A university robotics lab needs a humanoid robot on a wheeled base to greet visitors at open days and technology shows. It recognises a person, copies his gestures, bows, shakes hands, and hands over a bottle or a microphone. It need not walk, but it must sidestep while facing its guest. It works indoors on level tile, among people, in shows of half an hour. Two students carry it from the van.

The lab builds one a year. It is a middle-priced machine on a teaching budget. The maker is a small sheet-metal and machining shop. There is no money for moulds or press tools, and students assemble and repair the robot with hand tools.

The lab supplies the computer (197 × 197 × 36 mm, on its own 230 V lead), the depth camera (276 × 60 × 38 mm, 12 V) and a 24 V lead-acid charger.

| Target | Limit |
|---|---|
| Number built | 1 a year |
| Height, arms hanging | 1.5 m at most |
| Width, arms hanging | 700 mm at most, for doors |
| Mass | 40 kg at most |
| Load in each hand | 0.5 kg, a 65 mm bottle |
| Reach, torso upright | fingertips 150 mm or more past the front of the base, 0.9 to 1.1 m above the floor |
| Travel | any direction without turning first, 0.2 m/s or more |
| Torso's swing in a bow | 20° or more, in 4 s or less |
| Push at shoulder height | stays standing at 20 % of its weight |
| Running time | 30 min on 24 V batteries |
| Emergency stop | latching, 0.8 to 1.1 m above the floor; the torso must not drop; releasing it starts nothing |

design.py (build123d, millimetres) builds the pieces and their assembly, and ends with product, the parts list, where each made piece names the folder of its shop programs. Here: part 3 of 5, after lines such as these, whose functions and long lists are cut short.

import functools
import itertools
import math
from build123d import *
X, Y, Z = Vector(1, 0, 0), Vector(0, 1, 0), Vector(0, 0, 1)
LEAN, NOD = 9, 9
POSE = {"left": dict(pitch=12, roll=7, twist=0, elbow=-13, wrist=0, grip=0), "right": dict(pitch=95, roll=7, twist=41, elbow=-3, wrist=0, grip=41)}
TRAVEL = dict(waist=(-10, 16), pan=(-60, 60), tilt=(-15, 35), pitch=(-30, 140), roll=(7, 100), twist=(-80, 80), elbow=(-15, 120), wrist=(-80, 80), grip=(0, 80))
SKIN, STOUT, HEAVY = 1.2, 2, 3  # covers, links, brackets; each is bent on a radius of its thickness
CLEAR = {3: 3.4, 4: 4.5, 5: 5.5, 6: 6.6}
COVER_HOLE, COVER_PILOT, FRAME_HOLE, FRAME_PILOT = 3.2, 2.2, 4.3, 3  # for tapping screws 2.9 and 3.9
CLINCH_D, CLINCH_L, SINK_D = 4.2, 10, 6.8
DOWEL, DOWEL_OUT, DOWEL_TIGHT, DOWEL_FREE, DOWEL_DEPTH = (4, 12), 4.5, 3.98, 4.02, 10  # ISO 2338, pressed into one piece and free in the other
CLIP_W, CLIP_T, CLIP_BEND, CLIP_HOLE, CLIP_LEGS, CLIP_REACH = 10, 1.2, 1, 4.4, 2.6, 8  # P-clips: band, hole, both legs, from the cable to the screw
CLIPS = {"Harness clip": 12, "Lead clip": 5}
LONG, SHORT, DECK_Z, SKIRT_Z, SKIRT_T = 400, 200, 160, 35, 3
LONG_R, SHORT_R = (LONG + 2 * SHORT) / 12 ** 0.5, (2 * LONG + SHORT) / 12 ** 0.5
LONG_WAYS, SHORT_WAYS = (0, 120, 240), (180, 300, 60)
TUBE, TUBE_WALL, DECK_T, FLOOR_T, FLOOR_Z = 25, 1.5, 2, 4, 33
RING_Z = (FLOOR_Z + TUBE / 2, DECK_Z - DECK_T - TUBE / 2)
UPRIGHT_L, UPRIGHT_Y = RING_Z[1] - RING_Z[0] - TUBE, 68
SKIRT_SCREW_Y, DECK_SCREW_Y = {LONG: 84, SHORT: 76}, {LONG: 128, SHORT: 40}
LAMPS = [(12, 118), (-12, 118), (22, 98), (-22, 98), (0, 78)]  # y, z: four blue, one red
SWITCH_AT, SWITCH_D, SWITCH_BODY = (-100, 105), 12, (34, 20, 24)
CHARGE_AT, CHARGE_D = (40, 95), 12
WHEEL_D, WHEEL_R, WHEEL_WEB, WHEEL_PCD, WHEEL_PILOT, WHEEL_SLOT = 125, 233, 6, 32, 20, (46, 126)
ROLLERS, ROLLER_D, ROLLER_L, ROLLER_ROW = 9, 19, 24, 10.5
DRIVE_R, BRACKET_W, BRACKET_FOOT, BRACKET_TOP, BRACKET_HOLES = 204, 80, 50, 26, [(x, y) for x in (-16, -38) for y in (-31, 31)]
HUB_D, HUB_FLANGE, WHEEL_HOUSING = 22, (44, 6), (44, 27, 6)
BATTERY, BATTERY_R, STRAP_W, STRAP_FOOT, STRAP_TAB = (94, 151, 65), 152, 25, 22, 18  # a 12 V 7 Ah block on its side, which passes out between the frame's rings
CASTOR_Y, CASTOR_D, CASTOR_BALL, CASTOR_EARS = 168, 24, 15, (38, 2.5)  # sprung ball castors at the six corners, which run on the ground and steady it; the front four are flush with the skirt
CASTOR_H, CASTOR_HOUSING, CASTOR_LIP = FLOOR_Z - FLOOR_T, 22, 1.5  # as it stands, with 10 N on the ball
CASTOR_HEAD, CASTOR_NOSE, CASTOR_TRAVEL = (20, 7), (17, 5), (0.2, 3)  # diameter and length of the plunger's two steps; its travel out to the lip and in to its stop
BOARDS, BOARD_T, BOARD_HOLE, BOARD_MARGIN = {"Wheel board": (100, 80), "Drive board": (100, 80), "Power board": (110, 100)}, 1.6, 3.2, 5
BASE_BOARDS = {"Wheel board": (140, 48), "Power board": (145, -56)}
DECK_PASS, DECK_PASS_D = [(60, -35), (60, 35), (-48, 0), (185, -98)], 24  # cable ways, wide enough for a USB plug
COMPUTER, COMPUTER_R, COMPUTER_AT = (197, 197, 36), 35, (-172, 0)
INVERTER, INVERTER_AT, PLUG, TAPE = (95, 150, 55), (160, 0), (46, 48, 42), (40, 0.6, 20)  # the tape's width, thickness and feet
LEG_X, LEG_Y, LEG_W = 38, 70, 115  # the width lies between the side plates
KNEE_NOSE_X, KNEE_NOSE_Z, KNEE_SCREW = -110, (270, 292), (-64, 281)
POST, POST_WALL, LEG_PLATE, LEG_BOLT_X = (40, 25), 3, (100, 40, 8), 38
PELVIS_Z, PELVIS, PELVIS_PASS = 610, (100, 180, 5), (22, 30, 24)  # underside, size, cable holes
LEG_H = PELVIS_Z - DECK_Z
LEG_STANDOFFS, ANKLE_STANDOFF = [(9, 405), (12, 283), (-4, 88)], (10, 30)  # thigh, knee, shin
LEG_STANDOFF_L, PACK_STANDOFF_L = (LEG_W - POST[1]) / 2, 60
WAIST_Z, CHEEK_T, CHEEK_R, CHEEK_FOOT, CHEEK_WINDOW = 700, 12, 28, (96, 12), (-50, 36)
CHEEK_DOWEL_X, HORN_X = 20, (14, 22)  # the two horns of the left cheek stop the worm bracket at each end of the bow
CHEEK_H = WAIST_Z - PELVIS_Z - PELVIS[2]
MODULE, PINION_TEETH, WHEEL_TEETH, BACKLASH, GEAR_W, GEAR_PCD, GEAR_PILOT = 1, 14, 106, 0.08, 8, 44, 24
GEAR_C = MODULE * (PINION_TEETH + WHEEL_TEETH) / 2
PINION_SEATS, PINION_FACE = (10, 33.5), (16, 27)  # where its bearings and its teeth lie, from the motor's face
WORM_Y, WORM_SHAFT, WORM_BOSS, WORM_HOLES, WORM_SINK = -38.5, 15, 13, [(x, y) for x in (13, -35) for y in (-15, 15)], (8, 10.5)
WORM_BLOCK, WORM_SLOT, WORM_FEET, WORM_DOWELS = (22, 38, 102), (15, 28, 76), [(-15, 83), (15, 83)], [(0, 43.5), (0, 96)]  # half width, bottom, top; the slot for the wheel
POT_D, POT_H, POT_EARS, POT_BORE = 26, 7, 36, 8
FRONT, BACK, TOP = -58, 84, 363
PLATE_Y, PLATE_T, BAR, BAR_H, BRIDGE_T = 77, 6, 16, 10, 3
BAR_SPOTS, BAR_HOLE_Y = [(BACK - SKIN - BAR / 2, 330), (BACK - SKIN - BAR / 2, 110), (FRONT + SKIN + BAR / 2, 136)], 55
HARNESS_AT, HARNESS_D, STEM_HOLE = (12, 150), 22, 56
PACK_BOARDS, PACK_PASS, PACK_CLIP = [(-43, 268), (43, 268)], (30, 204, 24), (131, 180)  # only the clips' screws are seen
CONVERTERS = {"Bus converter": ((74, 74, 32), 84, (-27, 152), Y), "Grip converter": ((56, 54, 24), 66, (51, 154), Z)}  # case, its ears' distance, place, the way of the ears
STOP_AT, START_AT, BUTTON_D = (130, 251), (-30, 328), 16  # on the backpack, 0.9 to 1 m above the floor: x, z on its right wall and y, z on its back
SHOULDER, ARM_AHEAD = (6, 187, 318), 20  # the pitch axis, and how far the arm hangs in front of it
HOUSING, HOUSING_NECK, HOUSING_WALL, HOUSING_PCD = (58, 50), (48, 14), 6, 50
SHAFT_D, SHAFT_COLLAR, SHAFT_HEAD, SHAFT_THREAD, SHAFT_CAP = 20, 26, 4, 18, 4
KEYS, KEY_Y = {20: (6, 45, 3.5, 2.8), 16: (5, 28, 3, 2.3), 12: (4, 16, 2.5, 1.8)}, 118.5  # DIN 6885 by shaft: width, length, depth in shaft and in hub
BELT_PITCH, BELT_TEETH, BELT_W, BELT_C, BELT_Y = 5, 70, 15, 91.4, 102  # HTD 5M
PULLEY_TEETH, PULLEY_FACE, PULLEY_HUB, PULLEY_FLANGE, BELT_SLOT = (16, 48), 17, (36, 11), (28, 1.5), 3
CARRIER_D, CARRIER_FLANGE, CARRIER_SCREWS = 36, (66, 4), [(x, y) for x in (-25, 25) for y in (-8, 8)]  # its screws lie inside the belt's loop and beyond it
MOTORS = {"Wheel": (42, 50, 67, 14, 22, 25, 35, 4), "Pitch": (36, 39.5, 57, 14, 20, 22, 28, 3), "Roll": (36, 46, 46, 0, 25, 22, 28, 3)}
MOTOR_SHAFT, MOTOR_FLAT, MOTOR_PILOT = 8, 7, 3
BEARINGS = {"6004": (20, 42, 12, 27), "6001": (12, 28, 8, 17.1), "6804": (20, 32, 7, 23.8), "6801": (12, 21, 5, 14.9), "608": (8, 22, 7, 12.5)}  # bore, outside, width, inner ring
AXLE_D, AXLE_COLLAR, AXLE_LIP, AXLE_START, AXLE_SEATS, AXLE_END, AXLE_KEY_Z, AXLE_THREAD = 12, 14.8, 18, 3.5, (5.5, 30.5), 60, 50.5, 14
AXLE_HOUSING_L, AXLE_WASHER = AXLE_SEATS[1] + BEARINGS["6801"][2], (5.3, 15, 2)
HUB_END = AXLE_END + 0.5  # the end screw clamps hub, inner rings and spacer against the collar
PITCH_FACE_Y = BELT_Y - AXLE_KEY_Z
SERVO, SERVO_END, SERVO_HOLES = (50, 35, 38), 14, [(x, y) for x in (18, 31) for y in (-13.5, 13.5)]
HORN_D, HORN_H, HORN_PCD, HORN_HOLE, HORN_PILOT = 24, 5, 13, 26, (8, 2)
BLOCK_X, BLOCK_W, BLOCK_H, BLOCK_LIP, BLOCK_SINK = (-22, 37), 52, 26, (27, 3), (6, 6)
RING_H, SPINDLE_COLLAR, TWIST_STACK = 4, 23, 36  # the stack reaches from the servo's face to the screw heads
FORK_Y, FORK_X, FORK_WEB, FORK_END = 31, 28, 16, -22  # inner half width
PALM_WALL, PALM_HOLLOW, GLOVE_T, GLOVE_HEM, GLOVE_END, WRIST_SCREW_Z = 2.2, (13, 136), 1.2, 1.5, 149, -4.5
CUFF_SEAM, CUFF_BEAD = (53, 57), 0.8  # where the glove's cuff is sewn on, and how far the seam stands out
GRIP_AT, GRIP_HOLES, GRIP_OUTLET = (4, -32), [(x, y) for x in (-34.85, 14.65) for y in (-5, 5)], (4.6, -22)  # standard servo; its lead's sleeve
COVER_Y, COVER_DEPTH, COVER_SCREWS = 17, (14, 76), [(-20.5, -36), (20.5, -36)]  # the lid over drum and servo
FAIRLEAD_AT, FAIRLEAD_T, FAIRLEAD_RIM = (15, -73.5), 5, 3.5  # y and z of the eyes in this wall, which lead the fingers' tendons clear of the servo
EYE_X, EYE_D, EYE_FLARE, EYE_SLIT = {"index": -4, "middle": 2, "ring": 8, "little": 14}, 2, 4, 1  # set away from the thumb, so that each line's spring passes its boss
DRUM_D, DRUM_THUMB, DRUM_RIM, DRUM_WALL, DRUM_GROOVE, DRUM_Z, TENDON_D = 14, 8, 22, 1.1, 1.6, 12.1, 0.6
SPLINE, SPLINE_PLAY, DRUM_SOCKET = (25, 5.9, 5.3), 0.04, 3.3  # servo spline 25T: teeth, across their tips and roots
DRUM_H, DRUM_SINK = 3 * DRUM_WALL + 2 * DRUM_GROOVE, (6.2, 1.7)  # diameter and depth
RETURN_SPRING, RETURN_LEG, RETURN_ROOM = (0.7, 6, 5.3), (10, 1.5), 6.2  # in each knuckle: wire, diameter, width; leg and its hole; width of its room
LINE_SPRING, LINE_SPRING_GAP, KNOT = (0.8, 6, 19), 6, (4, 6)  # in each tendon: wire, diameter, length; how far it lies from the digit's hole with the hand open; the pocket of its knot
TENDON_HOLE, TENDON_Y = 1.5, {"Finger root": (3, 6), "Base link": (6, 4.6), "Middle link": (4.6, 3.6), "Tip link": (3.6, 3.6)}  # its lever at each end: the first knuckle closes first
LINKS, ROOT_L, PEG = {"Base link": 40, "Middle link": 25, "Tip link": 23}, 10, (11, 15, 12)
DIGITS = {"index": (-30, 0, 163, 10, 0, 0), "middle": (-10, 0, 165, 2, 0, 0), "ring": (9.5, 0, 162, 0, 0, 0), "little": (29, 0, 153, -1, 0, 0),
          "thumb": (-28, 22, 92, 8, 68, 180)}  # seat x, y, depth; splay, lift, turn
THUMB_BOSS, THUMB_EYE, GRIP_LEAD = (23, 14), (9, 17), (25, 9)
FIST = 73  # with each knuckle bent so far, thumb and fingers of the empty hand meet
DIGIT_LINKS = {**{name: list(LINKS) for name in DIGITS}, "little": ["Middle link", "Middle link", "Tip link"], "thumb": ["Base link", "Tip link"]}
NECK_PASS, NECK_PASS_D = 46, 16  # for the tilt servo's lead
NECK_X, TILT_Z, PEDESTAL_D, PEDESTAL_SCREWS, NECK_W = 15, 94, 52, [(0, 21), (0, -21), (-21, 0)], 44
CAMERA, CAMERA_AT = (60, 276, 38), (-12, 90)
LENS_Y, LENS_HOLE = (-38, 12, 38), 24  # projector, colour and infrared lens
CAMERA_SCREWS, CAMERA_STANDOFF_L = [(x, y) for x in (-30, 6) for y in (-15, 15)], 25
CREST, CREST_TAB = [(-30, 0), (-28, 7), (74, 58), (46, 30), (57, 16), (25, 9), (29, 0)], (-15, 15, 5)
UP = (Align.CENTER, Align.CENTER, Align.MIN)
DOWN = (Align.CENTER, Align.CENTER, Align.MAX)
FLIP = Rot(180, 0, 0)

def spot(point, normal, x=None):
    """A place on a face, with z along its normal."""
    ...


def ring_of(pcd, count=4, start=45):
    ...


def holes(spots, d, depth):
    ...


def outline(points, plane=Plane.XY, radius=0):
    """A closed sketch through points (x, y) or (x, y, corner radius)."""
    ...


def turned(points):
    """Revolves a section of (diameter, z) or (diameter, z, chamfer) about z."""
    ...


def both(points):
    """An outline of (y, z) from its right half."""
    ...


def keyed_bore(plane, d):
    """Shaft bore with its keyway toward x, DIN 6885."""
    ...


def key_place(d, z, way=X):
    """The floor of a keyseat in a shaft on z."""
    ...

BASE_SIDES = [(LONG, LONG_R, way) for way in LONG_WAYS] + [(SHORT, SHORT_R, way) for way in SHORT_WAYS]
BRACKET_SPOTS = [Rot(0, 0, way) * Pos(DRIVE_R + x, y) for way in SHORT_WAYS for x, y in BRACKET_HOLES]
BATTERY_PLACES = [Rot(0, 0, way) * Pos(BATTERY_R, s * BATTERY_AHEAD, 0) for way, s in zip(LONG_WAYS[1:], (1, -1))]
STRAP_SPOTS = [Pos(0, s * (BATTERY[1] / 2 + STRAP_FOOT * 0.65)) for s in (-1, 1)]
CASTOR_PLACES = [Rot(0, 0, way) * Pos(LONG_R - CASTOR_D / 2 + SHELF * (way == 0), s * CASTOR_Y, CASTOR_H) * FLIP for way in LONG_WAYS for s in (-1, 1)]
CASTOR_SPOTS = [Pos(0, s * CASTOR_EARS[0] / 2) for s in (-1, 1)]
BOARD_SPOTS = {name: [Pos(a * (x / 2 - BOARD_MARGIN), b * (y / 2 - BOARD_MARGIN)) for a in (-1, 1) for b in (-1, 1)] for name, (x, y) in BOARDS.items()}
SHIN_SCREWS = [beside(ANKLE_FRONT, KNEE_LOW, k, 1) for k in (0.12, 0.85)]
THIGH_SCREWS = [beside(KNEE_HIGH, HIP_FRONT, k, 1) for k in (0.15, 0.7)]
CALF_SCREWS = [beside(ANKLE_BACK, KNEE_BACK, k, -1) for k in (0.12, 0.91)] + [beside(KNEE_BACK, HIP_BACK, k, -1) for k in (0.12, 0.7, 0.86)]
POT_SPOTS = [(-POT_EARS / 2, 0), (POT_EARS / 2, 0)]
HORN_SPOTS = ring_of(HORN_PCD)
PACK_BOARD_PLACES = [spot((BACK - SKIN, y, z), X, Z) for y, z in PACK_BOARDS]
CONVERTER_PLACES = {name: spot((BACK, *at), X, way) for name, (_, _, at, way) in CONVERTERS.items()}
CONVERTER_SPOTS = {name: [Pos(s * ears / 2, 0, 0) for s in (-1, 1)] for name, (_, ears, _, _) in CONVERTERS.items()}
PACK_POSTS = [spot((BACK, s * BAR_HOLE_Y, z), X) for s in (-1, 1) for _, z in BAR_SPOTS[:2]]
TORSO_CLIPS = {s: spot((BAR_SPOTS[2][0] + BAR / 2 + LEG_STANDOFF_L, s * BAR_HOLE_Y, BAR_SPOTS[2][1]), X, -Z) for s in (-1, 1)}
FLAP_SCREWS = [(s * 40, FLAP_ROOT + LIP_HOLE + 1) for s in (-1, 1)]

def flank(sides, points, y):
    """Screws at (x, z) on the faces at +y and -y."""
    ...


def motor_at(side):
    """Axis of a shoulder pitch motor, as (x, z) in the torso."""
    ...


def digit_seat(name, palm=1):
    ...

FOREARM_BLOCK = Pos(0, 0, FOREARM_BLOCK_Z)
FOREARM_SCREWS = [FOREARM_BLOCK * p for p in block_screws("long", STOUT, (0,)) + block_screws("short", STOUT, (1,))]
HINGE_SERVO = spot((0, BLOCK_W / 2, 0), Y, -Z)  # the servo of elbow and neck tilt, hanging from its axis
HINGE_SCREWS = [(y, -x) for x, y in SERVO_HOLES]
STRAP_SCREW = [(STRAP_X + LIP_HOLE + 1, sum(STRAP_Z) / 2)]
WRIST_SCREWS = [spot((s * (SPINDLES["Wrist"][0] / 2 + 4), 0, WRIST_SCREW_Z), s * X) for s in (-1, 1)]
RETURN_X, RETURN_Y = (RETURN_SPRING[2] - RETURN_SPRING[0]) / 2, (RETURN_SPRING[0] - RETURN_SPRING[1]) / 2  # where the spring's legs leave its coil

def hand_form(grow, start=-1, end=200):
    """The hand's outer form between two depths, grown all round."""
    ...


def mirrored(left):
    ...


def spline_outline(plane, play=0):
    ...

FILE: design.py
def make_crest():
    a, b, depth = CREST_TAB
    with BuildPart() as crest:
        extrude(outline([*[(x, z, 0.5 if z else 0) for x, z in CREST], (b, 0), (b, -depth), (a, -depth), (a, 0)]), HEAVY)
    return crest.part


# ======== Bought parts ========
HEADS = {"ISO4762": {3: (5.5, 3, 2.5), 4: (7, 4, 3), 5: (8.5, 5, 4), 6: (10, 6, 5)}, "ISO7380": {3: (5.7, 1.65, 2), 4: (7.6, 2.2, 2.5), 5: (9.5, 2.75, 3)},
         "ISO10642": {3: (6.72, 1.86, 2)}, "ISO4026": {5: (5, 0, 2.5)}, "TAPPING": {2.9: (5.5, 2.4, 0), 3.9: (7.4, 3.2, 0)}}  # across, high, key
SCREWS = {"Cover screw": ("TAPPING", 2.9, 6.5), "Long cover screw": ("TAPPING", 2.9, 9.5), "Frame screw": ("TAPPING", 3.9, 9.5), "Set screw M5x5": ("ISO4026", 5, 5),
          "Flat screw M3x8": ("ISO10642", 3, 8), **{f"Button screw M{d}x{n}": ("ISO7380", d, n) for d, n in ((3, 5), (3, 6), (3, 8), (3, 12), (3, 20), (4, 6), (4, 8), (4, 10), (4, 12), (4, 20), (5, 12), (5, 16))},
          **{f"Cap screw M{d}x{n}": ("ISO4762", d, n) for d, n in ((3, 10), (3, 16), (3, 25), (3, 35), (3, 40), (4, 6), (4, 8), (4, 16), (4, 40), (6, 12), (6, 25))}}


def make_screw(name):
    kind, d, length = SCREWS[name]
    across_head, high, key = HEADS[kind][d]
    top = 0 if kind in ("ISO10642", "ISO4026") else high
    head = {"ISO4762": [(d, 0), (across_head, 0), (across_head, high, 0.1 * d)], "ISO10642": [(d, -high), (across_head, 0)], "ISO4026": [(d, 0)],
            "ISO7380": [(d, 0), (across_head, 0), (across_head, 0.15 * high), (0.85 * across_head, 0.5 * high), (0.5 * across_head, high)],
            "TAPPING": [(d, 0), (across_head, 0), (across_head, 0.55 * high), (0.65 * across_head, high)]}[kind]
    tip = [(0.2 * d, -length), (d, 0.8 * d - length)] if kind == "TAPPING" else [(d, -length, 0.12 * d)]
    with BuildPart() as screw:
        turned([(0, -length), *tip, *head, (0, top)])
        with BuildSketch(Plane.XY.offset(top)):
            if key:
                RegularPolygon(key / 2, 6, major_radius=False)
            else:
                Rectangle(0.9 * d, 0.2 * d)
                Rectangle(0.2 * d, 0.9 * d)
        extrude(amount=-0.55 * (high or d), mode=Mode.SUBTRACT)
    return screw.part


def make_hex_screw():
    with BuildPart() as screw:
        turned([(0, -16), (6, -16, 0.6), (6, 0), (0, 0)])
        with BuildSketch():
            RegularPolygon(5, 6, major_radius=False)
        extrude(amount=4)
    return screw.part


def make_sleeve(bore, d, length):
    with BuildPart() as sleeve:
        turned([(bore, 0), (d, 0), (d, length), (bore, length)])
    return sleeve.part


GROMMETS = {"Deck grommet": (DECK_PASS_D, DECK_T), "Pelvis grommet": (PELVIS_PASS[2], PELVIS[2]), "Bridge grommet": (NECK_PASS_D, BRIDGE_T), "Side grommet": (HARNESS_D, SKIN), "Back grommet": (PACK_PASS[2], SKIN)}


def make_grommet(hole, t):
    """z = 0 is the sheet's outer face."""
    bore, rim, lip = hole - 3, hole + 2.5, 1.5
    with BuildPart() as grommet:
        turned([(bore, lip, 0.4), (rim, lip, 0.6), (rim, 0), (hole, 0), (hole, -t), (rim, -t), (rim, -t - lip, 1), (bore, -t - lip, 0.4)])
    return grommet.part


def make_bearing_half(size, outer):
    bore, d, width, inner = BEARINGS[size]
    return make_sleeve(inner + 0.4, d, width) if outer else make_sleeve(bore, inner, width)


def make_standoff(length):
    with BuildPart() as standoff:
        with BuildSketch():
            RegularPolygon(3.5, 6, major_radius=False)
        extrude(amount=length)
        Cylinder(2, 6, align=DOWN)
        holes([(0, 0, length)], 4, 10)
    return standoff.part


def make_key(shaft):
    width, length = KEYS[shaft][:2]
    with BuildPart() as key:
        with BuildSketch():
            SlotOverall(length, width)
        extrude(amount=width)
    return key.part


def make_dowel():
    d, length = DOWEL
    with BuildPart() as dowel:
        turned([(0, 0), (d, 0, 0.4), (d, length, 0.4), (0, length)])
    return dowel.part


def make_nut(d, flats, height):
    with BuildPart() as nut:
        with BuildSketch():
            RegularPolygon(flats / 2, 6, major_radius=False)
            Circle(d / 2, mode=Mode.SUBTRACT)
        extrude(amount=height)
    return nut.part


def make_clip(d):
    """The cable along y above the origin, the screw toward x."""
    r, bend, end = (d + CLIP_T) / 2, CLIP_BEND + CLIP_T / 2, d / 2 + CLIP_REACH + CLIP_W / 2
    centre, upper = r + CLIP_T / 2, CLIP_LEGS - CLIP_T / 2
    fall = math.degrees(math.asin((centre - upper - bend) / (r + bend)))
    x = (r + bend) * math.cos(math.radians(fall))
    with BuildPart() as clip:
        with BuildLine(Plane.XZ) as path:
            Line((end, CLIP_T / 2), (0, CLIP_T / 2))
            CenterArc((0, centre), r, -90, -270 - fall)
            CenterArc((x, upper + bend), bend, 180 - fall, 90 + fall)
            Line((x, upper), (end, upper))
        with BuildSketch(Plane((end, 0, CLIP_T / 2), x_dir=Y, z_dir=-X)):
            Rectangle(CLIP_W, CLIP_T)
        sweep(path=path.line)
        holes([(d / 2 + CLIP_REACH, 0)], CLIP_HOLE, 2 * CLIP_LEGS)
        fillet(clip.edges().filter_by(Axis.Z).group_by(Axis.X)[-1], 0.4 * CLIP_W)
    return clip.part


def make_return_spring(curl):
    """As it sits in a knuckle that is bent so far. The coil is drawn as a ring"""
    wire, d, width = RETURN_SPRING
    with BuildPart() as spring:
        with Locations(spot((0, 0, 0), X)):
            Cylinder(d / 2, width)
            Cylinder(d / 2 - wire, width, mode=Mode.SUBTRACT)
        with Locations(Pos(RETURN_X, RETURN_Y, 0), Rot(curl, 0, 0) * Pos(-RETURN_X, RETURN_Y, 0) * FLIP):
            Cylinder(wire / 2 - 0.01, RETURN_LEG[0], align=UP)
    return spring.part


def make_gearmotor(kind):
    d, gear, can, encoder, _, boss, pcd, thread = MOTORS[kind]
    back = [(d - 0.3, -gear - can, 1), (0.9 * d, -gear - can), (0.9 * d, -gear - can - encoder), (0, -gear - can - encoder)] if encoder else [(d - 0.3, -gear - can, 1), (0, -gear - can)]
    with BuildPart() as motor:
        turned([(0, -7), (MOTOR_SHAFT + 0.2, -7), (MOTOR_SHAFT + 0.2, 2.5), (boss - 0.05, 2.5), (boss - 0.05, 0), (d, 0, 0.4), (d, -gear, 0.4), (d - 2, -gear), (d - 2, -gear - 1), (d - 0.3, -gear - 1), *back])
        holes(ring_of(pcd), thread, 2 * thread + 1)
        with Locations((0, 0, -gear - can - encoder) if encoder else spot((1 - d / 2, 0, 6 - gear - can), X)):
            Box(15 if encoder else 6, 6, 3, align=DOWN)  # keyed plug
    return motor.part


def make_motor_shaft(length, flat):
    with BuildPart() as shaft:
        turned([(0, -7), (MOTOR_SHAFT, -7), (MOTOR_SHAFT, length, 0.4), (0, length)])
        with Locations((MOTOR_FLAT, 0, length)):
            Box(MOTOR_SHAFT, MOTOR_SHAFT, flat, align=DOWN, mode=Mode.SUBTRACT)
    return shaft.part

def make_worm_motor():
    with BuildPart() as motor:
        with Locations((-11, 0, 0)):
            Box(58, 40, 33, align=DOWN)
        fillet(motor.edges().filter_by(Axis.Z), 3)
        Cylinder(WORM_BOSS / 2 - 0.025, 1, align=UP)
        with Locations(spot((-40, 0, -16.5), -X)):
            Cylinder(31.5 / 2, 52, align=UP)
            Box(3, 15, 58, align=UP)  # terminals
        holes([(0, 0)], MOTOR_SHAFT + 0.1, 7)
        holes(WORM_HOLES, 4, 7)
    return motor.part


def roller_places():
    return [Rot(0, 0, 360 / ROLLERS * (k + (s > 0) / 2)) * spot((WHEEL_D / 2 - ROLLER_D / 2, 0, s * ROLLER_ROW), Y, X) for s in (-1, 1) for k in range(ROLLERS)]


def make_wheel_body():
    rim, half = WHEEL_D - 11, ROLLER_ROW + 4
    with BuildPart() as body:
        turned([(WHEEL_PILOT, -WHEEL_WEB / 2), (70, -WHEEL_WEB / 2), (74, -half), (rim, -half), (rim, half), (74, half), (70, WHEEL_WEB / 2), (WHEEL_PILOT, WHEEL_WEB / 2)])
        with Locations(*roller_places()):
            Box(ROLLER_D + 1, ROLLER_D + 1, ROLLER_L + 1, mode=Mode.SUBTRACT)
        holes(ring_of(WHEEL_PCD), CLEAR[4], WHEEL_WEB)
    return body.part


def make_wheel_rollers():
    r, half = ROLLER_D / 2, ROLLER_L / 2
    end = r - WHEEL_D / 2 + math.sqrt(WHEEL_D ** 2 / 4 - half ** 2)
    with BuildPart() as roller:
        with BuildSketch(Plane.XZ):
            with BuildLine():
                ThreePointArc((end, -half), (r, 0), (end, half))
                Polyline((end, half), (2, half), (2, half + 0.5), (0, half + 0.5), (0, -half - 0.5), (2, -half - 0.5), (2, -half), (end, -half))
            make_face()
        revolve()
    with BuildPart() as rollers:
        with Locations(*roller_places()):
            add(roller.part)
    return rollers.part


def make_ball_castor():
    """The housing; its lip keeps the plunger in."""
    (span, t), bore, mouth, lip = CASTOR_EARS, CASTOR_HEAD[0] + 0.04, CASTOR_NOSE[0] + 0.04, CASTOR_HOUSING - CASTOR_LIP
    stop = lip - CASTOR_HEAD[1] - sum(CASTOR_TRAVEL)
    with BuildPart() as castor:
        with BuildSketch():
            SlotCenterToCenter(span, 11, rotation=90)
        extrude(amount=t)
        turned([(0, 0), (CASTOR_D, 0), (CASTOR_D, CASTOR_HOUSING, 1), (mouth, CASTOR_HOUSING), (mouth, lip), (bore, lip), (bore, stop), (0, stop)])
        holes(CASTOR_SPOTS, CLEAR[4], 2 * t)
    return castor.part


def make_castor_plunger():
    (head, back), (nose, front), step = CASTOR_HEAD, CASTOR_NOSE, CASTOR_HOUSING - CASTOR_LIP - CASTOR_TRAVEL[0]
    with BuildPart() as plunger:
        turned([(0, step - back), (head, step - back), (head, step), (nose, step), (nose, step + front, 1), (0, step + front)])
        with Locations((0, 0, CASTOR_H - CASTOR_BALL / 2)):
            Sphere(CASTOR_BALL / 2)
    return plunger.part


def make_charging_socket():
    with BuildPart() as socket:
        turned([(0, -16), (CHARGE_D - 1, -16), (CHARGE_D - 1, -9), (CHARGE_D + 1, -SKIRT_T - 0.1), (CHARGE_D, -SKIRT_T - 0.1), (CHARGE_D, 0), (15, 0), (15, 2, 0.5), (5.7, 2), (5.7, -8), (2.1, -8), (2.1, 0), (0, 0)])
        with Locations((-3, 0), (3, 0)):
            Box(0.5, 2.8, 21, align=DOWN)
    return socket.part


def make_battery():
    with BuildPart() as battery:
        Box(*BATTERY, align=UP)
        fillet(battery.edges(), 2)
        with Locations(*[spot((-BATTERY[0] / 2, 14 - BATTERY[1] / 2, BATTERY[2] / 2 + s * 22), -X, Z) for s in (-1, 1)]):
            Box(4.8, 10, 4, align=UP)  # blade terminals
    return battery.part


def make_converter(name):
    case, ears = CONVERTERS[name][:2]
    with BuildPart() as converter:
        Box(*case, align=UP)
        with Locations((0, 0, case[2])):
            with GridLocations(6, 0, case[0] // 6 - 1, 1):
                Box(3, case[1], 4, align=DOWN, mode=Mode.SUBTRACT)
        with BuildSketch():
            SlotCenterToCenter(ears, 10)
        extrude(amount=2)
        holes(CONVERTER_SPOTS[name], COVER_HOLE, 3)
    return converter.part


def make_computer():
    with BuildPart() as shell:
        with BuildSketch(Plane.XY.offset(6)):
            RectangleRounded(*COMPUTER[:2], COMPUTER_R)
        extrude(amount=COMPUTER[2] - 6)
        fillet(shell.faces().sort_by(Axis.Z)[-1].edges(), 1)
        with Locations((0, -COMPUTER[1] / 2, 19)):
            Box(126, 12, 26, mode=Mode.SUBTRACT)
    return shell.part


def make_computer_base():
    with BuildPart() as base:
        turned([(0, 0), (155, 0), (168, 6), (0, 6)])
        extrude(outline([(0, 5), (0, 6), (6 - COMPUTER[1] / 2, 6), (6 - COMPUTER[1] / 2, 32), (-COMPUTER[1] / 2, 32), (-COMPUTER[1] / 2, 5)], Plane.YZ), 63, both=True)
        with Locations(*[(x, -COMPUTER[1] / 2, 23) for x in range(-51, 52, 17)]):
            Box(13, 6, 7, mode=Mode.SUBTRACT)  # ports
        with Locations((0, -COMPUTER[1] / 2, 12)):
            Box(90, 4, 3, mode=Mode.SUBTRACT)  # air outlet
    return base.part


def make_inverter():
    with BuildPart() as inverter:
        Box(*INVERTER, align=UP)
        fillet(inverter.edges(), 3)
        holes([(0, s * 9.5, INVERTER[2]) for s in (-1, 1)], 4, 16)
    return inverter.part


def make_mains_plug():
    with BuildPart() as plug:
        Box(*PLUG, align=UP)
        fillet(plug.faces().sort_by(Axis.Z)[-1].edges().filter_by(Axis.X), 12)
        with Locations(*[(0, s * 9.5) for s in (-1, 1)]):
            Cylinder(2, 15, align=DOWN)
    return plug.part


def make_plug_tape():
    (width, t, foot), half, low, top = TAPE, PLUG[1] / 2, INVERTER[2], INVERTER[2] + PLUG[2]
    with BuildPart() as tape:
        with BuildSketch(Plane.YZ):
            add(outline(both([(half + foot, low), (half + foot, low + t), (half + t, low + t), (half + t, top + t, 12 + t)])))
            add(outline(both([(half, low), (half, top, 12)])), mode=Mode.SUBTRACT)
        extrude(amount=width / 2, both=True)
    return tape.part


def make_lamp():
    with BuildPart() as lamp:
        turned([(0, 0), (5.8, 0), (5.8, 1), (5, 1), (5, 8.6), (0, 8.6)])
        fillet(lamp.faces().sort_by(Axis.Z)[-1].edges(), 2.4)
        with Locations((-1.25, 0), (1.25, 0)):
            Box(0.5, 0.5, 4, align=DOWN)
    return lamp.part


def make_stop_button():
    with BuildPart() as button:
        turned([(0, -28), (15, -28), (15, -14), (BUTTON_D, -14), (BUTTON_D, 0), (20, 0), (20, 5), (14, 5), (14, 13), (30, 13), (30, 27, 4), (0, 27)])
        with Locations(*[(x, y, -28) for x in (-4, 4) for y in (-3, 3)]):
            Box(0.5, 2.8, 6, align=DOWN)
    return button.part


def make_start_button():
    with BuildPart() as button:
        turned([(0, -26), (15, -26), (15, -15), (BUTTON_D, -15), (BUTTON_D, 0), (18, 0), (18, 2, 0.5), (12, 2), (12, 1.5), (0, 1.5)])
        with Locations((-4, 0, -26), (4, 0, -26)):
            Box(0.5, 2.8, 7, align=DOWN)
    return button.part


def make_main_switch():
    """z = 0 is the panel's inner face."""
    with BuildPart() as switch:
        Box(*SWITCH_BODY, align=DOWN)
        Cylinder(SWITCH_D / 2, 12, align=UP)
        with Locations(Pos(0, 0, 10) * Rot(0, 9, 0)):
            Cone(1.8, 2.6, 17, align=UP)
        with Locations((-10, 0, -SWITCH_BODY[2]), (10, 0, -SWITCH_BODY[2])):
            Cylinder(4, 5, align=DOWN)  # screw terminals
    return switch.part


def make_pot():
    with BuildPart() as pot:
        Cylinder(POT_D / 2, POT_H, align=UP)
        with BuildSketch():
            SlotCenterToCenter(POT_EARS, 8)
        extrude(amount=2)
        holes([(0, 0)], 14.1, POT_H)
        holes(POT_SPOTS, 3.2, 2)
    return pot.part


def make_pulley(teeth, bore, hub=None):
    """HTD 5M, with a keyway; it has a hub that ends on z = 0, or else two flanges."""
    r, (d, start) = teeth * BELT_PITCH / (2 * math.pi) - 0.57, hub or PULLEY_FLANGE
    with BuildSketch() as groove:
        add(outline([(0.3, 1.9), (-2.16, 1.5, 1.4), (-2.16, -1.5, 1.4), (0.3, -1.9)]))
    with BuildPart() as pulley:
        with BuildSketch(Plane.XY.offset(start)):
            Circle(r)
            with PolarLocations(r, teeth):
                add(groove.sketch, mode=Mode.SUBTRACT)
        extrude(amount=PULLEY_FACE)
        with Locations((0, 0, 0), *[(0, 0, start + PULLEY_FACE)] * (not hub)):
            Cylinder(d / 2, start, align=UP)
        extrude(keyed_bore(Plane.XY, bore), 30, mode=Mode.SUBTRACT)
    return pulley.part


def make_belt():
    """The large pulley at the origin, the small one on x."""
    r2, r1 = [n * BELT_PITCH / (2 * math.pi) for n in PULLEY_TEETH]
    a = math.asin((r1 - r2) / BELT_C)
    run, small = BELT_C * math.cos(a), r2 * (math.pi - 2 * a)
    pitch = (2 * run + small + r1 * (math.pi + 2 * a)) / BELT_TEETH

    def point(s, h):
        if s < run:
            return (r1 + h) * math.sin(a) + s * math.cos(a), (r1 + h) * math.cos(a) - s * math.sin(a)
        if s < run + small:
            t = math.pi / 2 - a - (s - run) / r2
            return BELT_C + (r2 + h) * math.cos(t), (r2 + h) * math.sin(t)
        if s < 2 * run + small:
            x, y = point(2 * run + small - s, h)
            return x, -y
        t = a - math.pi / 2 - (s - 2 * run - small) / r1
        return (r1 + h) * math.cos(t), (r1 + h) * math.sin(t)

    tooth = [(-1.8, -0.55), (-1.3, -1.6), (-0.6, -2.4), (0.6, -2.4), (1.3, -1.6), (1.8, -0.55)]
    with BuildPart() as belt:
        with BuildSketch():
            with BuildLine():
                Line(point(0, 1.17), point(run, 1.17))
                ThreePointArc(point(run, 1.17), (BELT_C + r2 + 1.17, 0), point(run + small, 1.17))
                Line(point(run + small, 1.17), point(2 * run + small, 1.17))
                ThreePointArc(point(2 * run + small, 1.17), (-r1 - 1.17, 0), point(0, 1.17))
            make_face()
            Polygon(*[point((k + 0.5) * pitch + u, h) for k in range(BELT_TEETH) for u, h in tooth], align=None, mode=Mode.SUBTRACT)
        extrude(amount=BELT_W / 2, both=True)
    return belt.part


def make_bus_servo():
    length, width, height = SERVO
    with BuildPart() as servo:
        with Locations((length / 2 - SERVO_END, 0)):
            Box(length, width, height, align=DOWN)
        chamfer(servo.edges().filter_by(Axis.Z), 2)
        holes([(0, 0)], HORN_D + 0.4, 2)
        holes([(x, y, z) for x, y in SERVO_HOLES for z in (0, -height)], 3, 6.5)
        with Locations(*[(24, s * width / 2, -height / 2) for s in (-1, 1)]):
            Box(10, 10, 5, mode=Mode.SUBTRACT)  # keyed bus sockets
    return servo.part


def make_servo_horn():
    with BuildPart() as horn:
        turned([(0, -2), (HORN_D, -2), (HORN_D, HORN_H, 0.3), (0, HORN_H)])
        holes([(*p, HORN_H) for p in HORN_SPOTS], 3, HORN_H + 2)
        holes([(0, 0, HORN_H)], *HORN_PILOT)
    return horn.part


def make_grip_servo():
    with BuildPart() as servo:
        with Locations((-10.1, 0, 10)):
            Box(40.4, 20, 36.7, align=DOWN)
        with Locations((-10.1, 0)):
            Box(54.5, 20, 2.5, align=UP)
        fillet(servo.edges().filter_by(Axis.Z), 1)
        Cylinder(6.5, 11.6, align=UP)
        with Locations(spot((10.1, 0, GRIP_OUTLET[1]), X)):
            Cylinder(GRIP_OUTLET[0] / 2, 3, align=UP)
        holes([(0, 0, 11.6)], SPLINE[1] + 0.2, 2)
        holes(GRIP_HOLES, COVER_HOLE, 3)
    return servo.part


def make_grip_spline():
    with BuildPart() as spline:
        turned([(0, 9.6), (SPLINE[1], 9.6), (SPLINE[1], 11.9), (0, 11.9)])
        extrude(spline_outline(Plane.XY.offset(11.9)), 3.5)
        holes([(0, 0, 15.4)], 3, 5.2)
    return spline.part


@functools.cache
def make_left_glove():
    """Palm, and cuff with its elastic hem; the finger stalls are left off, and the links are dyed to match"""
    outer, inner = [hand_form(GLOVE_T, end=GLOVE_END), hand_form(GLOVE_T + CUFF_BEAD, *CUFF_SEAM)], [hand_form(0.1, GLOVE_HEM), hand_form(0.1 - GLOVE_HEM, end=5)]
    with BuildPart() as glove:
        add(outer)
        add(inner, mode=Mode.SUBTRACT)
        with Locations(digit_seat("thumb")):
            Cylinder(THUMB_BOSS[0] / 2 + 0.2, 2 * THUMB_BOSS[1] + 1, mode=Mode.SUBTRACT)
        with Locations((*GRIP_LEAD, 0)):
            Box(14, 5, 10, align=DOWN, mode=Mode.SUBTRACT)
    return glove.part


def make_right_glove():
    return mirrored(make_left_glove())


def make_camera():
    depth, width, height = CAMERA
    with BuildPart() as camera:
        with BuildSketch(Plane.XZ):
            RectangleRounded(depth, height, 7)
        extrude(amount=width / 2, both=True)
        with BuildSketch(Plane.XZ.offset(width / 2), Plane.XZ.offset(-width / 2)):
            RectangleRounded(depth - 8, height - 8, 4)
        extrude(amount=1.5, both=True, mode=Mode.SUBTRACT)
        holes([spot((-depth / 2, y, 0), X) for y in LENS_Y], 14, 1.5)
        holes([(x - CAMERA_AT[0], y, -height / 2) for x, y in CAMERA_SCREWS], 4, 8)
    return camera.part


# ======== Places, in the order of assembly ========
PLACES, BODIES, JOINS, JOINTS, COUPLES, DRIVES, STOPS, SPRINGS, FRAMES = {}, {"base": []}, [], [], [], [], [], [], {}
WORLD = Location()


def point_in(frame, point):
    return [round(v, 3) for v in (frame * Pos(*point)).position]


def way_in(frame, way):
    return [round(v, 5) for v in (frame * Pos(*way)).position - frame.position]


def copy_of(piece, place, body):
    PLACES.setdefault(piece, []).append(place)
    BODIES.setdefault(body, []).append(f"{piece}-{len(PLACES[piece])}")
    return BODIES[body][-1]


class Bench:
    """Steps of assembly. Places and ways are given in the frame, and copies belong to the body, unless another is named."""

    def __init__(self, name, body, frame=WORLD):
        self.name, self.body, self.frame, self.steps = name, body, frame, []

    def step(self, names, way=None, travel=60, **words):
        self.steps.append({"put": names, **({"from": way_in(self.frame, way), "travel": travel} if way else {}), **words})
        return names

    def put(self, piece, place=WORLD, way=None, travel=60, body=None, **words):
        return self.step([copy_of(piece, self.frame * place, body or self.body)], way, travel, **words)[0]

    def unit(self, way, travel, *parts):
        """The parts of a bought unit, each as (piece, place, body)."""
        return self.step([copy_of(piece, self.frame * place, body or self.body) for piece, place, body in parts], way, travel)

    def along(self, piece, places, travel, body=None):
        """Each copy goes in along its own z."""
        ways, names = {}, [copy_of(piece, self.frame * p, body or self.body) for p in places]
        for name, place in zip(names, places):
            ways.setdefault(tuple(way_in(place, Z)), []).append(name)
        for way, group in ways.items():
            self.step(group, way, travel)
        return names

    def screws(self, piece, places, body=None):
        return self.along(piece, places, SCREWS[piece][2] + 2, body)

    def grommets(self, piece, sheet, places):
        joined("snap", *[(grommet, sheet) for grommet in self.along(piece, places, 10)])

    def dowels(self, seat, places):
        joined("press", *[(dowel, seat) for dowel in self.along("Dowel", [p * Pos(0, 0, DOWEL_OUT - DOWEL[1]) for p in places], DOWEL[1])])

    def clips(self, piece, screw, places):
        """The leads are laid in before the screw is tightened."""
        self.along(piece, clipped(piece, places), 20)
        self.screws(screw, [p * Pos(0, 0, CLIP_LEGS) for p in places])

    def bearing(self, size, place, way, seat, inner_body, travel=40):
        outer, inner = self.unit(way, travel, (f"Bearing {size} outer", place, None), (f"Bearing {size} inner", place, inner_body))
        JOINS.append([outer, seat, "press"])
        return inner

    def pot(self, place, rotor_body, travel=14):
        _, rotor = self.unit(way_in(place, Z), travel, ("Potentiometer", place, None), ("Potentiometer rotor", place, rotor_body))
        self.screws("Button screw M3x6", [place * Pos(*p, 2) for p in POT_SPOTS])
        return rotor

    def take(self, group, way, travel, **words):
        self.steps.append({"group": group.name, "steps": group.steps})
        self.step(["@" + group.name], way, travel, **words)


def clipped(piece, screws):
    return [p * Pos(-CLIPS[piece] / 2 - CLIP_REACH, 0, 0) for p in screws]


def joined(how, *pairs):
    JOINS.extend([a, b, how] for a, b in pairs)


def seated(shaft, rings):
    """Bearings are pressed on their shaft; a potentiometer is set to zero and its rotor held by retaining compound. The journals are k5, and are drawn at their nominal size"""
    JOINS.extend([ring, shaft, "glue" if ring.startswith("Potentiometer") else "press"] for ring in rings)


def hinge(name, on, moves, frame, axis, travel=None, pose=0):
    JOINTS.append({"name": name, "type": "hinge", "on": on, "moves": moves, "at": point_in(frame, (0, 0, 0)), "axis": way_in(frame, axis), **({"range": [round(v - pose, 1) for v in travel]} if travel else {})})


def driven(joint, by, rated, peak, speed):
    DRIVES.append({"joint": joint, "by": list(by), "rated": rated, "peak": peak, "speed": speed})


def stopped(joint, at, *between):
    STOPS.append({"joint": joint, "at": at, "between": list(between)})


def upright(y):
    """Stands a flat piece in the x-z plane; its thickness runs from y toward -y."""
    return Pos(0, y, 0) * Rot(90, 0, 0)


def lifted(points, z):
    return [Pos(*p, z) for p in points]


BUS_SERVO = dict(rated=3.5, peak=7)
TORSO = Pos(LEG_X, 0, WAIST_Z) * Rot(0, LEAN, 0)
NECK = TORSO * Pos(NECK_X, 0, TOP)
HEAD = NECK * Pos(0, 0, TILT_Z) * Rot(0, -NOD, 0)


def weld_frame(shop):
    tube = lambda size, r, way, k: Rot(0, 0, way) * Pos(r - SKIRT_T - TUBE / 2, 0, RING_Z[k]) * (WORLD if k else FLIP)
    sides = sorted(BASE_SIDES, key=lambda side: side[2])
    ring = lambda k, way: [shop.put("Long tube" if side[0] == LONG else "Short tube", tube(*side, k), way if shop.steps else None, 30) for side in sides]
    upper = ring(1, Z)
    rails = [shop.put("Rail", Pos(0, s * LEG_Y, RING_Z[1]), Z, 30) for s in (-1, 1)]
    posts = [shop.put("Upright", Rot(0, 0, way) * Pos(SHORT_R - SKIRT_T - TUBE / 2, s * UPRIGHT_Y, RING_Z[0] + TUBE / 2), -Z, 30) for way in sorted(SHORT_WAYS) for s in (-1, 1)]
    joined("weld", *[(rail, upper[k]) for rail in rails for k in (0, 3)])
    for tubes in (upper, ring(0, -Z)):  # TIG
        joined("weld", *zip(tubes, tubes[1:] + tubes[:1]), *[(post, tubes[1 + 2 * (k // 2)]) for k, post in enumerate(posts)])


def build_leg(side, s):
    leg, y = Bench(f"{side} leg", "base", Pos(LEG_X, s * LEG_Y, DECK_Z)), LEG_W / 2
    post = leg.put("Leg post")
    joined("weld", (post, leg.put("Leg plate", WORLD, -Z, 20)), (post, leg.put("Leg plate", Pos(0, 0, LEG_H - LEG_PLATE[2]), Z, 20)))
    leg.along("Leg standoff", flank((s,), [*LEG_STANDOFFS, ANKLE_STANDOFF], POST[1] / 2) + flank((-s,), LEG_STANDOFFS, POST[1] / 2), 10)
    leg.put(f"{side.title()} ankle", WORLD, s * Y, 130)
    leg.screws("Button screw M4x8", flank((s,), [ANKLE_STANDOFF], y + SKIN))
    for piece, way in (("Leg outer", s), ("Leg inner", -s)):
        leg.put(piece, upright(way * y + SKIN * (way > 0)), way * Y, 20)
        leg.screws("Button screw M4x8", flank((way,), LEG_STANDOFFS, y + SKIN))
    for piece, way, screws in (("Knee cap", -X, [KNEE_SCREW]), ("Shin front", -X, SHIN_SCREWS), ("Thigh front", -X, THIGH_SCREWS), ("Calf", X, CALF_SCREWS[:2]), ("Thigh back", X, CALF_SCREWS[2:])):
        leg.put(piece, WORLD, way, 80)
        leg.screws("Cover screw", flank((-1, 1), screws, y + SKIN))
    return leg


def build_axle(kind, piece, on, moves, face):
    """Housing, bearings, axle, key and gearmotor; the frame lies on the motor's face."""
    unit = Bench(f"{moves} axle", on, face)
    housing = unit.put(piece)
    unit.bearing("6801", Pos(0, 0, AXLE_SEATS[0]), -Z, housing, moves, 15)
    unit.put("Axle spacer", Pos(0, 0, AXLE_SEATS[0] + BEARINGS["6801"][2]), Z, 30, moves)
    unit.bearing("6801", Pos(0, 0, AXLE_SEATS[1]), Z, housing, moves, 10)
    unit.put("Drive axle", WORLD, -Z, AXLE_END + 2, moves)
    if kind == "Pitch":
        unit.put("Pulley collar", Pos(0, 0, AXLE_HOUSING_L), Z, 30, moves)
    unit.put("Axle key", key_place(AXLE_D, AXLE_KEY_Z), X, 8, moves)
    unit.motor = unit.unit(-Z, 30, (f"{kind} motor", WORLD, None), (f"{kind} motor shaft", WORLD, moves))
    return unit


def close_axle(bench, face, moves):
    bench.along("Axle washer", [face * Pos(0, 0, HUB_END)], 5, moves)
    bench.screws("Button screw M5x12", [face * Pos(0, 0, HUB_END + AXLE_WASHER[2])], moves)


def build_wheel(number, way):
    frame, wheel, length = Rot(0, 0, way) * Pos(DRIVE_R, 0, WHEEL_D / 2), f"wheel {number}", AXLE_HOUSING_L - WHEEL_HOUSING[2]
    unit, face, centre = Bench(f"{wheel} unit", "base", frame), spot((-length, 0, 0), X, -Z), spot((WHEEL_R - DRIVE_R, 0, 0), X, -Z)
    unit.put("Motor bracket")
    axle = build_axle("Wheel", "Wheel housing", "base", wheel, frame * face)
    unit.take(axle, -X, 90)
    unit.screws("Cap screw M4x40", [face * p for p in lifted(ring_of(MOTORS["Wheel"][6]), length + HEAVY)])
    unit.put("Wheel hub", face, X, 30, wheel)
    close_axle(unit, face, wheel)
    unit.unit(X, 40, ("Omni wheel", centre, wheel), ("Omni rollers", centre, wheel))  # each roller turns on its own pin; they are drawn as one piece
    unit.screws("Button screw M4x12", [centre * p for p in lifted(ring_of(WHEEL_PCD), WHEEL_WEB / 2)], wheel)
    hinge(wheel, "base", wheel, frame * centre, Z)
    driven(wheel, axle.motor, 5, 5.2, 290)
    return unit


def mount_boards(bench, sheet, boards):
    """Each board stands on four self-clinching standoffs; its place is the sheet's far face."""
    for piece, place in boards:
        for p in BOARD_SPOTS[piece]:
            joined("press", (bench.put("Board standoff", place * p, way_in(place, -Z), 14), sheet))
    for piece, place in boards:
        bench.put(piece, place * Pos(0, 0, CLINCH_L), way_in(place, Z), 30)
        bench.screws("Button screw M3x6", [place * p * Pos(0, 0, CLINCH_L + BOARD_T) for p in BOARD_SPOTS[piece]])


def build_floor():
    floor, top = Bench("floor", "base"), Pos(0, 0, FLOOR_Z)
    plate = floor.put("Floor", top)
    mount_boards(floor, plate, [(piece, Pos(*at, FLOOR_Z - FLOOR_T)) for piece, at in BASE_BOARDS.items()])
    for number, way in enumerate(SHORT_WAYS, 1):
        floor.take(build_wheel(number, way), Z, 140)
    floor.screws("Button screw M4x8", [Pos(0, 0, FLOOR_Z + HEAVY) * p for p in BRACKET_SPOTS])
    for place in CASTOR_PLACES:  # the spring is inside the unit; the ball and its plunger are drawn as one piece that stands still
        floor.unit(-Z, 10, ("Ball castor", place, None), ("Castor plunger", place, None))
    floor.screws("Button screw M4x6", [c * p * Pos(0, 0, CASTOR_EARS[1]) for c in CASTOR_PLACES for p in CASTOR_SPOTS])
    for place, lying in zip(BATTERY_PLACES, (WORLD, Pos(0, 0, BATTERY[2]) * FLIP)):  # the terminals of both lie to the back
        floor.put("Battery", top * place * lying, Z, 110)
        floor.put("Battery strap", top * place, Z, 110)
        floor.screws("Button screw M4x6", [top * place * p * Pos(0, 0, SKIN) for p in STRAP_SPOTS])
    return floor


def fit_skirts(shop):
    for size, r, way in BASE_SIDES:
        frame = Rot(0, 0, way) * spot((r - SKIRT_T, 0, 0), X, Y)
        piece = {0: "Rear skirt", 180: "Front skirt"}.get(way, "Long skirt" if size == LONG else "Short skirt")
        panel = shop.put(piece, frame, way_in(frame, Z), 20) if way % 180 else None
        if not panel:
            fitted = Bench(piece.lower(), "base", frame)
            panel = fitted.put(piece)
            if way:
                joined("glue", *[(fitted.put("Blue lamp" if y else "Red lamp", Pos(y, z, -1), -Z, 12), panel) for y, z in LAMPS])
            else:
                fitted.put("Main switch", Pos(*SWITCH_AT), -Z, 35)
                fitted.put("Main switch nut", Pos(*SWITCH_AT, SKIRT_T), Z, 30)
                joined("snap", (fitted.put("Charging socket", Pos(*CHARGE_AT, SKIRT_T), Z, 25), panel))  # its barbs are drawn as a bead
            shop.take(fitted, way_in(frame, Z), 50)
        shop.screws("Frame screw", [frame * Pos(s * SKIRT_SCREW_Y[size], z, SKIRT_T) for s in (-1, 1) for z in RING_Z])


def build_cheek(side, s):
    frame = Pos(LEG_X, s * (LEG_Y - CHEEK_T / 2), WAIST_Z) * spot((0, 0, 0), s * Y, -s * X)
    cheek = Bench(f"{side} cheek", "base", frame)
    cheek.seat = seat = cheek.put("Waist cheek")
    cheek.dowels(seat, [spot((k * CHEEK_DOWEL_X, -CHEEK_H, CHEEK_T / 2), -Y) for k in (-1, 1)])
    cheek.bearing("6001", Pos(0, 0, CHEEK_T - BEARINGS["6001"][2]), Z, seat, "torso")
    if s < 0:
        cheek.gear = cheek.put("Waist gear", Rot(0, 0, 180) * FLIP, -Z, 20)
        cheek.screws("Cap screw M4x16", [FLIP * p for p in lifted(ring_of(GEAR_PCD), GEAR_W)])
    else:
        cheek.rotor = cheek.pot(FLIP, "torso")
    return cheek


def build_pitch_cartridge(side, s):
    body, width = f"{side} yoke", BEARINGS["6004"][2]
    axis = TORSO * spot((SHOULDER[0], 0, SHOULDER[2]), s * Y, X)
    unit, turning = Bench(f"{side} cartridge", "torso", axis), Rot(0, 0, s * POSE[side]["pitch"])
    housing = unit.put("Pitch housing", Pos(0, 0, PLATE_Y))
    rings = [unit.bearing("6004", Pos(0, 0, PLATE_Y - HOUSING[1] + HOUSING_WALL), Z, housing, body, 60)]
    unit.put("Bearing spacer", Pos(0, 0, PLATE_Y - HOUSING[1] + HOUSING_WALL + width), Z, 40, body)
    rings.append(unit.bearing("6004", Pos(0, 0, PLATE_Y - width), Z, housing, body, 20))
    unit.shaft = unit.put("Pitch shaft", turning, -Z, 120, body)
    rings.append(unit.pot(Pos(0, 0, PLATE_Y - HOUSING[1]) * FLIP * Rot(0, 0, 90), body))
    seated(unit.shaft, rings)
    return unit


def build_torso_wall(side, s):
    wall, yoke, rotor, outer = Bench(f"{side} torso wall", "torso", TORSO), f"{side} yoke", f"{side} pitch rotor", PLATE_Y + PLATE_T
    wall.put("Torso plate", upright(s * PLATE_Y + PLATE_T * (s > 0)))
    wall.take(build_pitch_cartridge(side, s), -s * Y, 80)
    wall.screws("Button screw M4x12", flank((s,), [(SHOULDER[0] + x, SHOULDER[2] + z) for x, z in ring_of(HOUSING_PCD)], outer))
    axis = spot((SHOULDER[0], 0, SHOULDER[2]), s * Y, X)
    turning, (x, z) = axis * Rot(0, 0, s * POSE[side]["pitch"]), motor_at(side)
    face = spot((x, s * PITCH_FACE_Y, z), s * Y, (x - SHOULDER[0], 0, z - SHOULDER[2]))
    drive = build_axle("Pitch", "Pitch carrier", "torso", rotor, TORSO * face)
    drive.screws("Cap screw M3x40", lifted(ring_of(MOTORS["Pitch"][6]), AXLE_HOUSING_L))
    small_at = Pos(0, 0, AXLE_KEY_Z - PULLEY_FACE / 2 - PULLEY_FLANGE[1])
    small = drive.put("Small pulley", small_at, Z, 25, rotor)
    close_axle(drive, WORLD, rotor)
    wall.take(drive, s * Y, 160)
    wall.put("Pulley spacer", turning * Pos(0, 0, PLATE_Y), s * Y, 75, yoke)
    wall.put("Key", turning * key_place(SHAFT_D, KEY_Y), way_in(turning, X), 10, yoke)
    large = wall.put("Large pulley", turning * Pos(0, 0, BELT_Y + PULLEY_FACE / 2 + PULLEY_HUB[1]) * FLIP, s * Y, 60, yoke)
    belt = wall.put("Belt", spot((SHOULDER[0], s * BELT_Y, SHOULDER[2]), s * Y, (x - SHOULDER[0], 0, z - SHOULDER[2])), in_place="wound")  # it is endless, and is slipped over both pulleys
    wall.screws("Button screw M4x10", [face * p for p in lifted(CARRIER_SCREWS, AXLE_HOUSING_L)])  # with the carrier pulled away from the shoulder by 150 N
    hinge(rotor, "torso", rotor, TORSO * Pos(x, s * BELT_Y, z), Y)
    COUPLES.append({"follows": rotor, "drive": f"{side} shoulder pitch", "between": [small, large], "belt": belt})
    driven(f"{side} shoulder pitch", drive.motor, 8.5, 17, 96)
    return wall


def build_waist_drive(cheek):
    face, rotor, turn = TORSO * spot((0, WORM_Y, GEAR_C), -Y, -Z), "waist rotor", Rot(0, 0, PINION_PHASE)
    unit = Bench("waist drive", "torso", face)
    bracket = unit.put("Worm bracket")
    unit.bearing("6801", Pos(0, 0, PINION_SEATS[0]), Z, bracket, rotor, 35)
    pinion = unit.put("Waist pinion", turn, Z, 40, rotor)
    unit.bearing("6801", Pos(0, 0, PINION_SEATS[1]), Z, bracket, rotor, 10)
    motor = unit.unit(-Z, 20, ("Waist motor", WORLD, None), ("Waist motor shaft", turn, rotor))
    unit.along("Cap screw M4x16", lifted(WORM_HOLES, WORM_SINK[1]), 46)
    unit.dowels(bracket, [Pos(GEAR_C - z, x, PLATE_Y + WORM_Y) for x, z in WORM_DOWELS])
    hinge("waist", "base", "torso", TORSO, -Y, TRAVEL["waist"], -LEAN)
    hinge(rotor, "torso", rotor, face, Z)
    for end in TRAVEL["waist"]:
        stopped("waist", end + LEAN, bracket, cheek.seat)
    COUPLES.append({"follows": rotor, "drive": "waist", "ratio": WHEEL_TEETH / PINION_TEETH, "between": [pinion, cheek.gear]})
    driven("waist", motor, 24, 38, 8)
    return unit


def build_back():
    back = Bench("back", "torso", TORSO)
    panel = back.put("Torso back")
    back.grommets("Back grommet", panel, [spot((BACK, s * PACK_PASS[0], PACK_PASS[1]), X) for s in (-1, 1)])
    mount_boards(back, panel, [("Drive board", place) for place in PACK_BOARD_PLACES])
    for piece, place in CONVERTER_PLACES.items():
        back.put(piece, place, X, 30)
        back.screws("Cover screw", [place * p * Pos(0, 0, 2) for p in CONVERTER_SPOTS[piece]])
    back.put("Tail flap", WORLD, X, 30)
    back.screws("Cover screw", [spot((BACK + SKIN, y, z), X) for y, z in FLAP_SCREWS])
    return back

def build_torso_frame(cheek):
    frame = Bench("torso frame", "torso", TORSO)
    left = build_torso_wall("left", -1)
    left.take(build_waist_drive(cheek), Y, 40)
    left.screws("Button screw M5x16", flank((-1,), WORM_FEET, PLATE_Y + PLATE_T))
    frame.steps += left.steps
    for x, z in BAR_SPOTS:
        frame.put("Cross bar", Pos(x, 0, z), Y, 30)
    frame.take(build_torso_wall("right", 1), Y, 150)
    frame.screws("Button screw M5x16", flank((-1, 1), BAR_SPOTS, PLATE_Y + PLATE_T))
    frame.along("Leg standoff", [p * Pos(0, 0, -LEG_STANDOFF_L) for p in TORSO_CLIPS.values()], 10)
    frame.clips("Harness clip", "Button screw M4x8", TORSO_CLIPS.values())
    frame.take(build_back(), X, 40)
    frame.along("Pack standoff", PACK_POSTS, 10)
    return frame


def build_twist(bench, housing, at, moves, turn, kind):
    """Bearings, servo and spindle of a twist joint; at is the servo's face, turn the joint's angle."""
    up, width, lip = way_in(at, Z), BEARINGS["6804"][2], BLOCK_LIP[1] - BLOCK_H
    bench.bearing("6804", at * Pos(0, 0, lip), up, housing, moves)
    bench.put("Bearing ring", at * Pos(0, 0, lip + width), up, 30)
    bench.put("Spindle spacer", at * Pos(0, 0, lip + width), up, 30, moves)
    bench.bearing("6804", at * Pos(0, 0, -HORN_H - width), up, housing, moves)
    turned_at = at * Rot(0, 0, turn)

    def servo(on):
        return on.unit(up, 20, ("Bus servo", at * FLIP, None), ("Servo horn", turned_at * FLIP, moves))

    def spindle_in(on):
        on.put(f"{kind} spindle", turned_at, [-v for v in up], 40, moves)
        return [turned_at * FLIP * p for p in lifted(HORN_SPOTS, TWIST_STACK)]

    return servo, spindle_in


def build_servo_hinge(bench, at, horn_body, turn):
    """Servo, idler block and pin between the two walls of a channel whose hinge axis is y."""
    servo = bench.unit(way_in(at, Z), 60, ("Bus servo", at * HINGE_SERVO, None), ("Servo horn", at * Rot(0, turn, 0) * HINGE_SERVO, horn_body))
    seat = at * spot((0, -BLOCK_W / 2, 0), -Y, -Z)
    idler = Bench(f"{bench.name} idler", bench.body, bench.frame * seat)
    idler.bearing("608", Pos(0, 0, -BEARINGS["608"][2]), Z, idler.put("Idler block"), horn_body, 15)
    bench.take(idler, way_in(at, Z), 60)
    bench.screws("Button screw M3x6", [at * p for p in flank((1,), HINGE_SCREWS, BLOCK_W / 2 + STOUT)])
    bench.screws("Button screw M3x20", [at * p for p in flank((-1,), HINGE_SCREWS, BLOCK_W / 2 + STOUT)])
    bench.put("Idler pin", seat, way_in(at, -Y), 15, horn_body)
    return servo


def close_fork(bench, at, t, body):
    bench.screws("Button screw M3x8", [at * p for p in flank((1,), HORN_SPOTS, FORK_Y + t)], body)
    bench.screws("Button screw M4x12", [at * p for p in flank((-1,), [(0, 0)], FORK_Y + t)], body)


def lever_of(name):
    """The tendon's levers at all knuckles of a digit, added up."""
    pieces = ["Finger root", *DIGIT_LINKS[name]]
    return sum((TENDON_Y[a][1] + TENDON_Y[b][0]) / 2 for a, b in zip(pieces, pieces[1:]))


def tendon_run(name, palm):
    """In the hand, the corners of a tendon from the drum to its digit."""
    thumb, seat = name == "thumb", digit_seat(name, palm)
    centre, r = Vector(0, palm * (GRIP_AT[0] + DRUM_Z + (DRUM_WALL + DRUM_GROOVE) * (1 + thumb) - DRUM_GROOVE / 2), GRIP_AT[1]), ((DRUM_THUMB if thumb else DRUM_D) + TENDON_D) / 2
    end = (seat * Pos(0, TENDON_Y["Finger root"][0], THUMB_EYE[1] + 1 if thumb else DIGITS[name][2] - PALM_HOLLOW[1] + 1)).position
    if thumb:  # over the drum's rim
        start = centre - X * r
        return [start, Vector(start.X + (end.X - start.X) * DRUM_RIM / 2 / (start.Z - end.Z), start.Y - palm * TENDON_D / 2, start.Z - DRUM_RIM / 2), end]
    way = Vector(EYE_X[name], 0, FAIRLEAD_AT[1] - centre.Z)
    return [centre + way.normalized().rotate(Axis.Y, math.degrees(math.acos(r / way.length))) * r, Vector(EYE_X[name], palm * FAIRLEAD_AT[0], FAIRLEAD_AT[1]), end]


def build_digit(side, name, seat):
    hand, share = f"{side} hand", THUMB_SHARE if name == "thumb" else 1
    digit, curl = Bench(f"{side} {name}", hand, seat), round(POSE[side]["grip"] * share)
    digit.root = parent = digit.put("Finger root")
    pin, on = Pos(0, 0, -ROOT_L), hand
    for k, piece in enumerate(DIGIT_LINKS[name], 1):
        body, at = f"{side} {name} {k}", pin * Rot(curl, 0, 0)
        spring = digit.put(next(piece for piece, bent in RETURN_SPRINGS.items() if bent == curl), pin, way_in(pin, -Z), 20, on)
        link = digit.put(piece, at, way_in(at, -Z), 20, body)
        joined("press", (digit.put("Finger pin", at * spot((-8, 0, 0), X), X, 20, on), parent))
        hinge(body, on, body, seat * at, X, [round(v * share) for v in TRAVEL["grip"]], curl)
        stopped(body, -curl, link, parent)
        SPRINGS.append({"copy": spring, "from": [on, point_in(seat * pin, (RETURN_X, RETURN_Y, RETURN_LEG[0]))], "to": [body, point_in(seat * at, (-RETURN_X, RETURN_Y, -RETURN_LEG[0]))]})
        COUPLES.append({"follows": body, "drive": f"{side} grip", "ratio": round(share * CURL_RATIO, 4), "cable": True})  # a digit's knuckles share one tendon, close from the palm outward and wrap round what they hold; here they curl alike
        FRAMES[body], pin, on, parent = seat * at, at * Pos(0, 0, -LINKS[piece]), body, link
    return digit


def build_hand(side, s, frame):
    body, drum = f"{side} hand", f"{side} drum"
    hand, seat = Bench(body, body, frame), spot((0, -s * GRIP_AT[0], GRIP_AT[1]), -s * Y, Z)
    hand.palm = hand.put(f"{side.title()} palm")
    servo = hand.unit(-s * Y, 60, ("Grip servo", seat, None), ("Grip servo spline", seat, drum))
    hand.screws("Long cover screw", [seat * p for p in lifted(GRIP_HOLES, 2.5)])
    hand.put("Grip drum", seat * Pos(0, 0, DRUM_Z), -s * Y, 20, drum)
    hand.screws("Button screw M3x6", [seat * Pos(0, 0, DRUM_Z + DRUM_H - DRUM_SINK[1])], drum)
    hinge(f"{side} grip", body, drum, frame * seat, -s * Z, (0, round(FIST / CURL_RATIO)), round(POSE[side]["grip"] / CURL_RATIO, 1))
    driven(f"{side} grip", servo, 1, 3.2, 240)
    for name in DIGITS:
        digit = build_digit(side, name, frame * digit_seat(name, -s))
        hand.take(digit, way_in(digit_seat(name, -s), -Z), 30)
        joined("glue", (digit.root, hand.palm))
        a, b = tendon_run(name, -s)[-2:]
        hand.put("Line spring", spot(b + (a - b).normalized() * LINE_SPRING_GAP, a - b), in_place="tied")  # it travels with the line, and lets the other digits close when this one has met the object; a slack bight of the line limits its stretch to 10 mm
    hand.put(f"{side.title()} palm cover", WORLD, -s * Y, 20)
    hand.screws("Long cover screw", flank((-s,), COVER_SCREWS, COVER_Y + STOUT))
    return hand


def build_forearm(side, s, frame):
    body, pose = f"{side} forearm", POSE[side]
    arm = Bench(body, body, frame)
    servo, spindle_in = build_twist(arm, arm.put("Twist block", FOREARM_BLOCK), FOREARM_BLOCK, f"{side} hand", s * pose["wrist"], "Wrist")
    driven(f"{side} forearm twist", servo(arm), speed=120, **BUS_SERVO)
    arm.screws("Cap screw M3x25", [FOREARM_BLOCK * spot((x, y, BLOCK_SINK[1] - BLOCK_H), -Z) for x, y in SERVO_HOLES])
    arm.screws("Cap screw M3x35", spindle_in(arm), f"{side} hand")
    arm.put("Forearm shell", WORLD, X, 80)
    arm.put("Forearm side", WORLD, Y, 10)
    arm.screws("Button screw M3x8", FOREARM_SCREWS)
    driven(f"{side} elbow", build_servo_hinge(arm, WORLD, f"{side} fork", -pose["elbow"]), speed=90, **BUS_SERVO)
    arm.put("Forearm strap", WORLD, -X, 30)
    arm.screws("Cover screw", flank((-1, 1), STRAP_SCREW, BLOCK_W / 2 + STOUT))
    wrist = FOREARM_BLOCK * Pos(0, 0, -BLOCK_H - 1) * Rot(0, 0, s * pose["wrist"])
    hand = build_hand(side, s, frame * wrist)
    arm.take(hand, -Z, 30)
    arm.screws("Button screw M3x12", [wrist * p for p in WRIST_SCREWS], f"{side} hand")
    arm.put(f"{side.title()} glove", wrist, body=f"{side} hand", in_place="opened")  # it is stretched and pulled on
    hinge(f"{side} forearm twist", body, f"{side} hand", frame * wrist, s * Z, TRAVEL["wrist"], pose["wrist"])
    FRAMES[body], FRAMES[f"{side} hand"] = frame, frame * wrist
    return arm
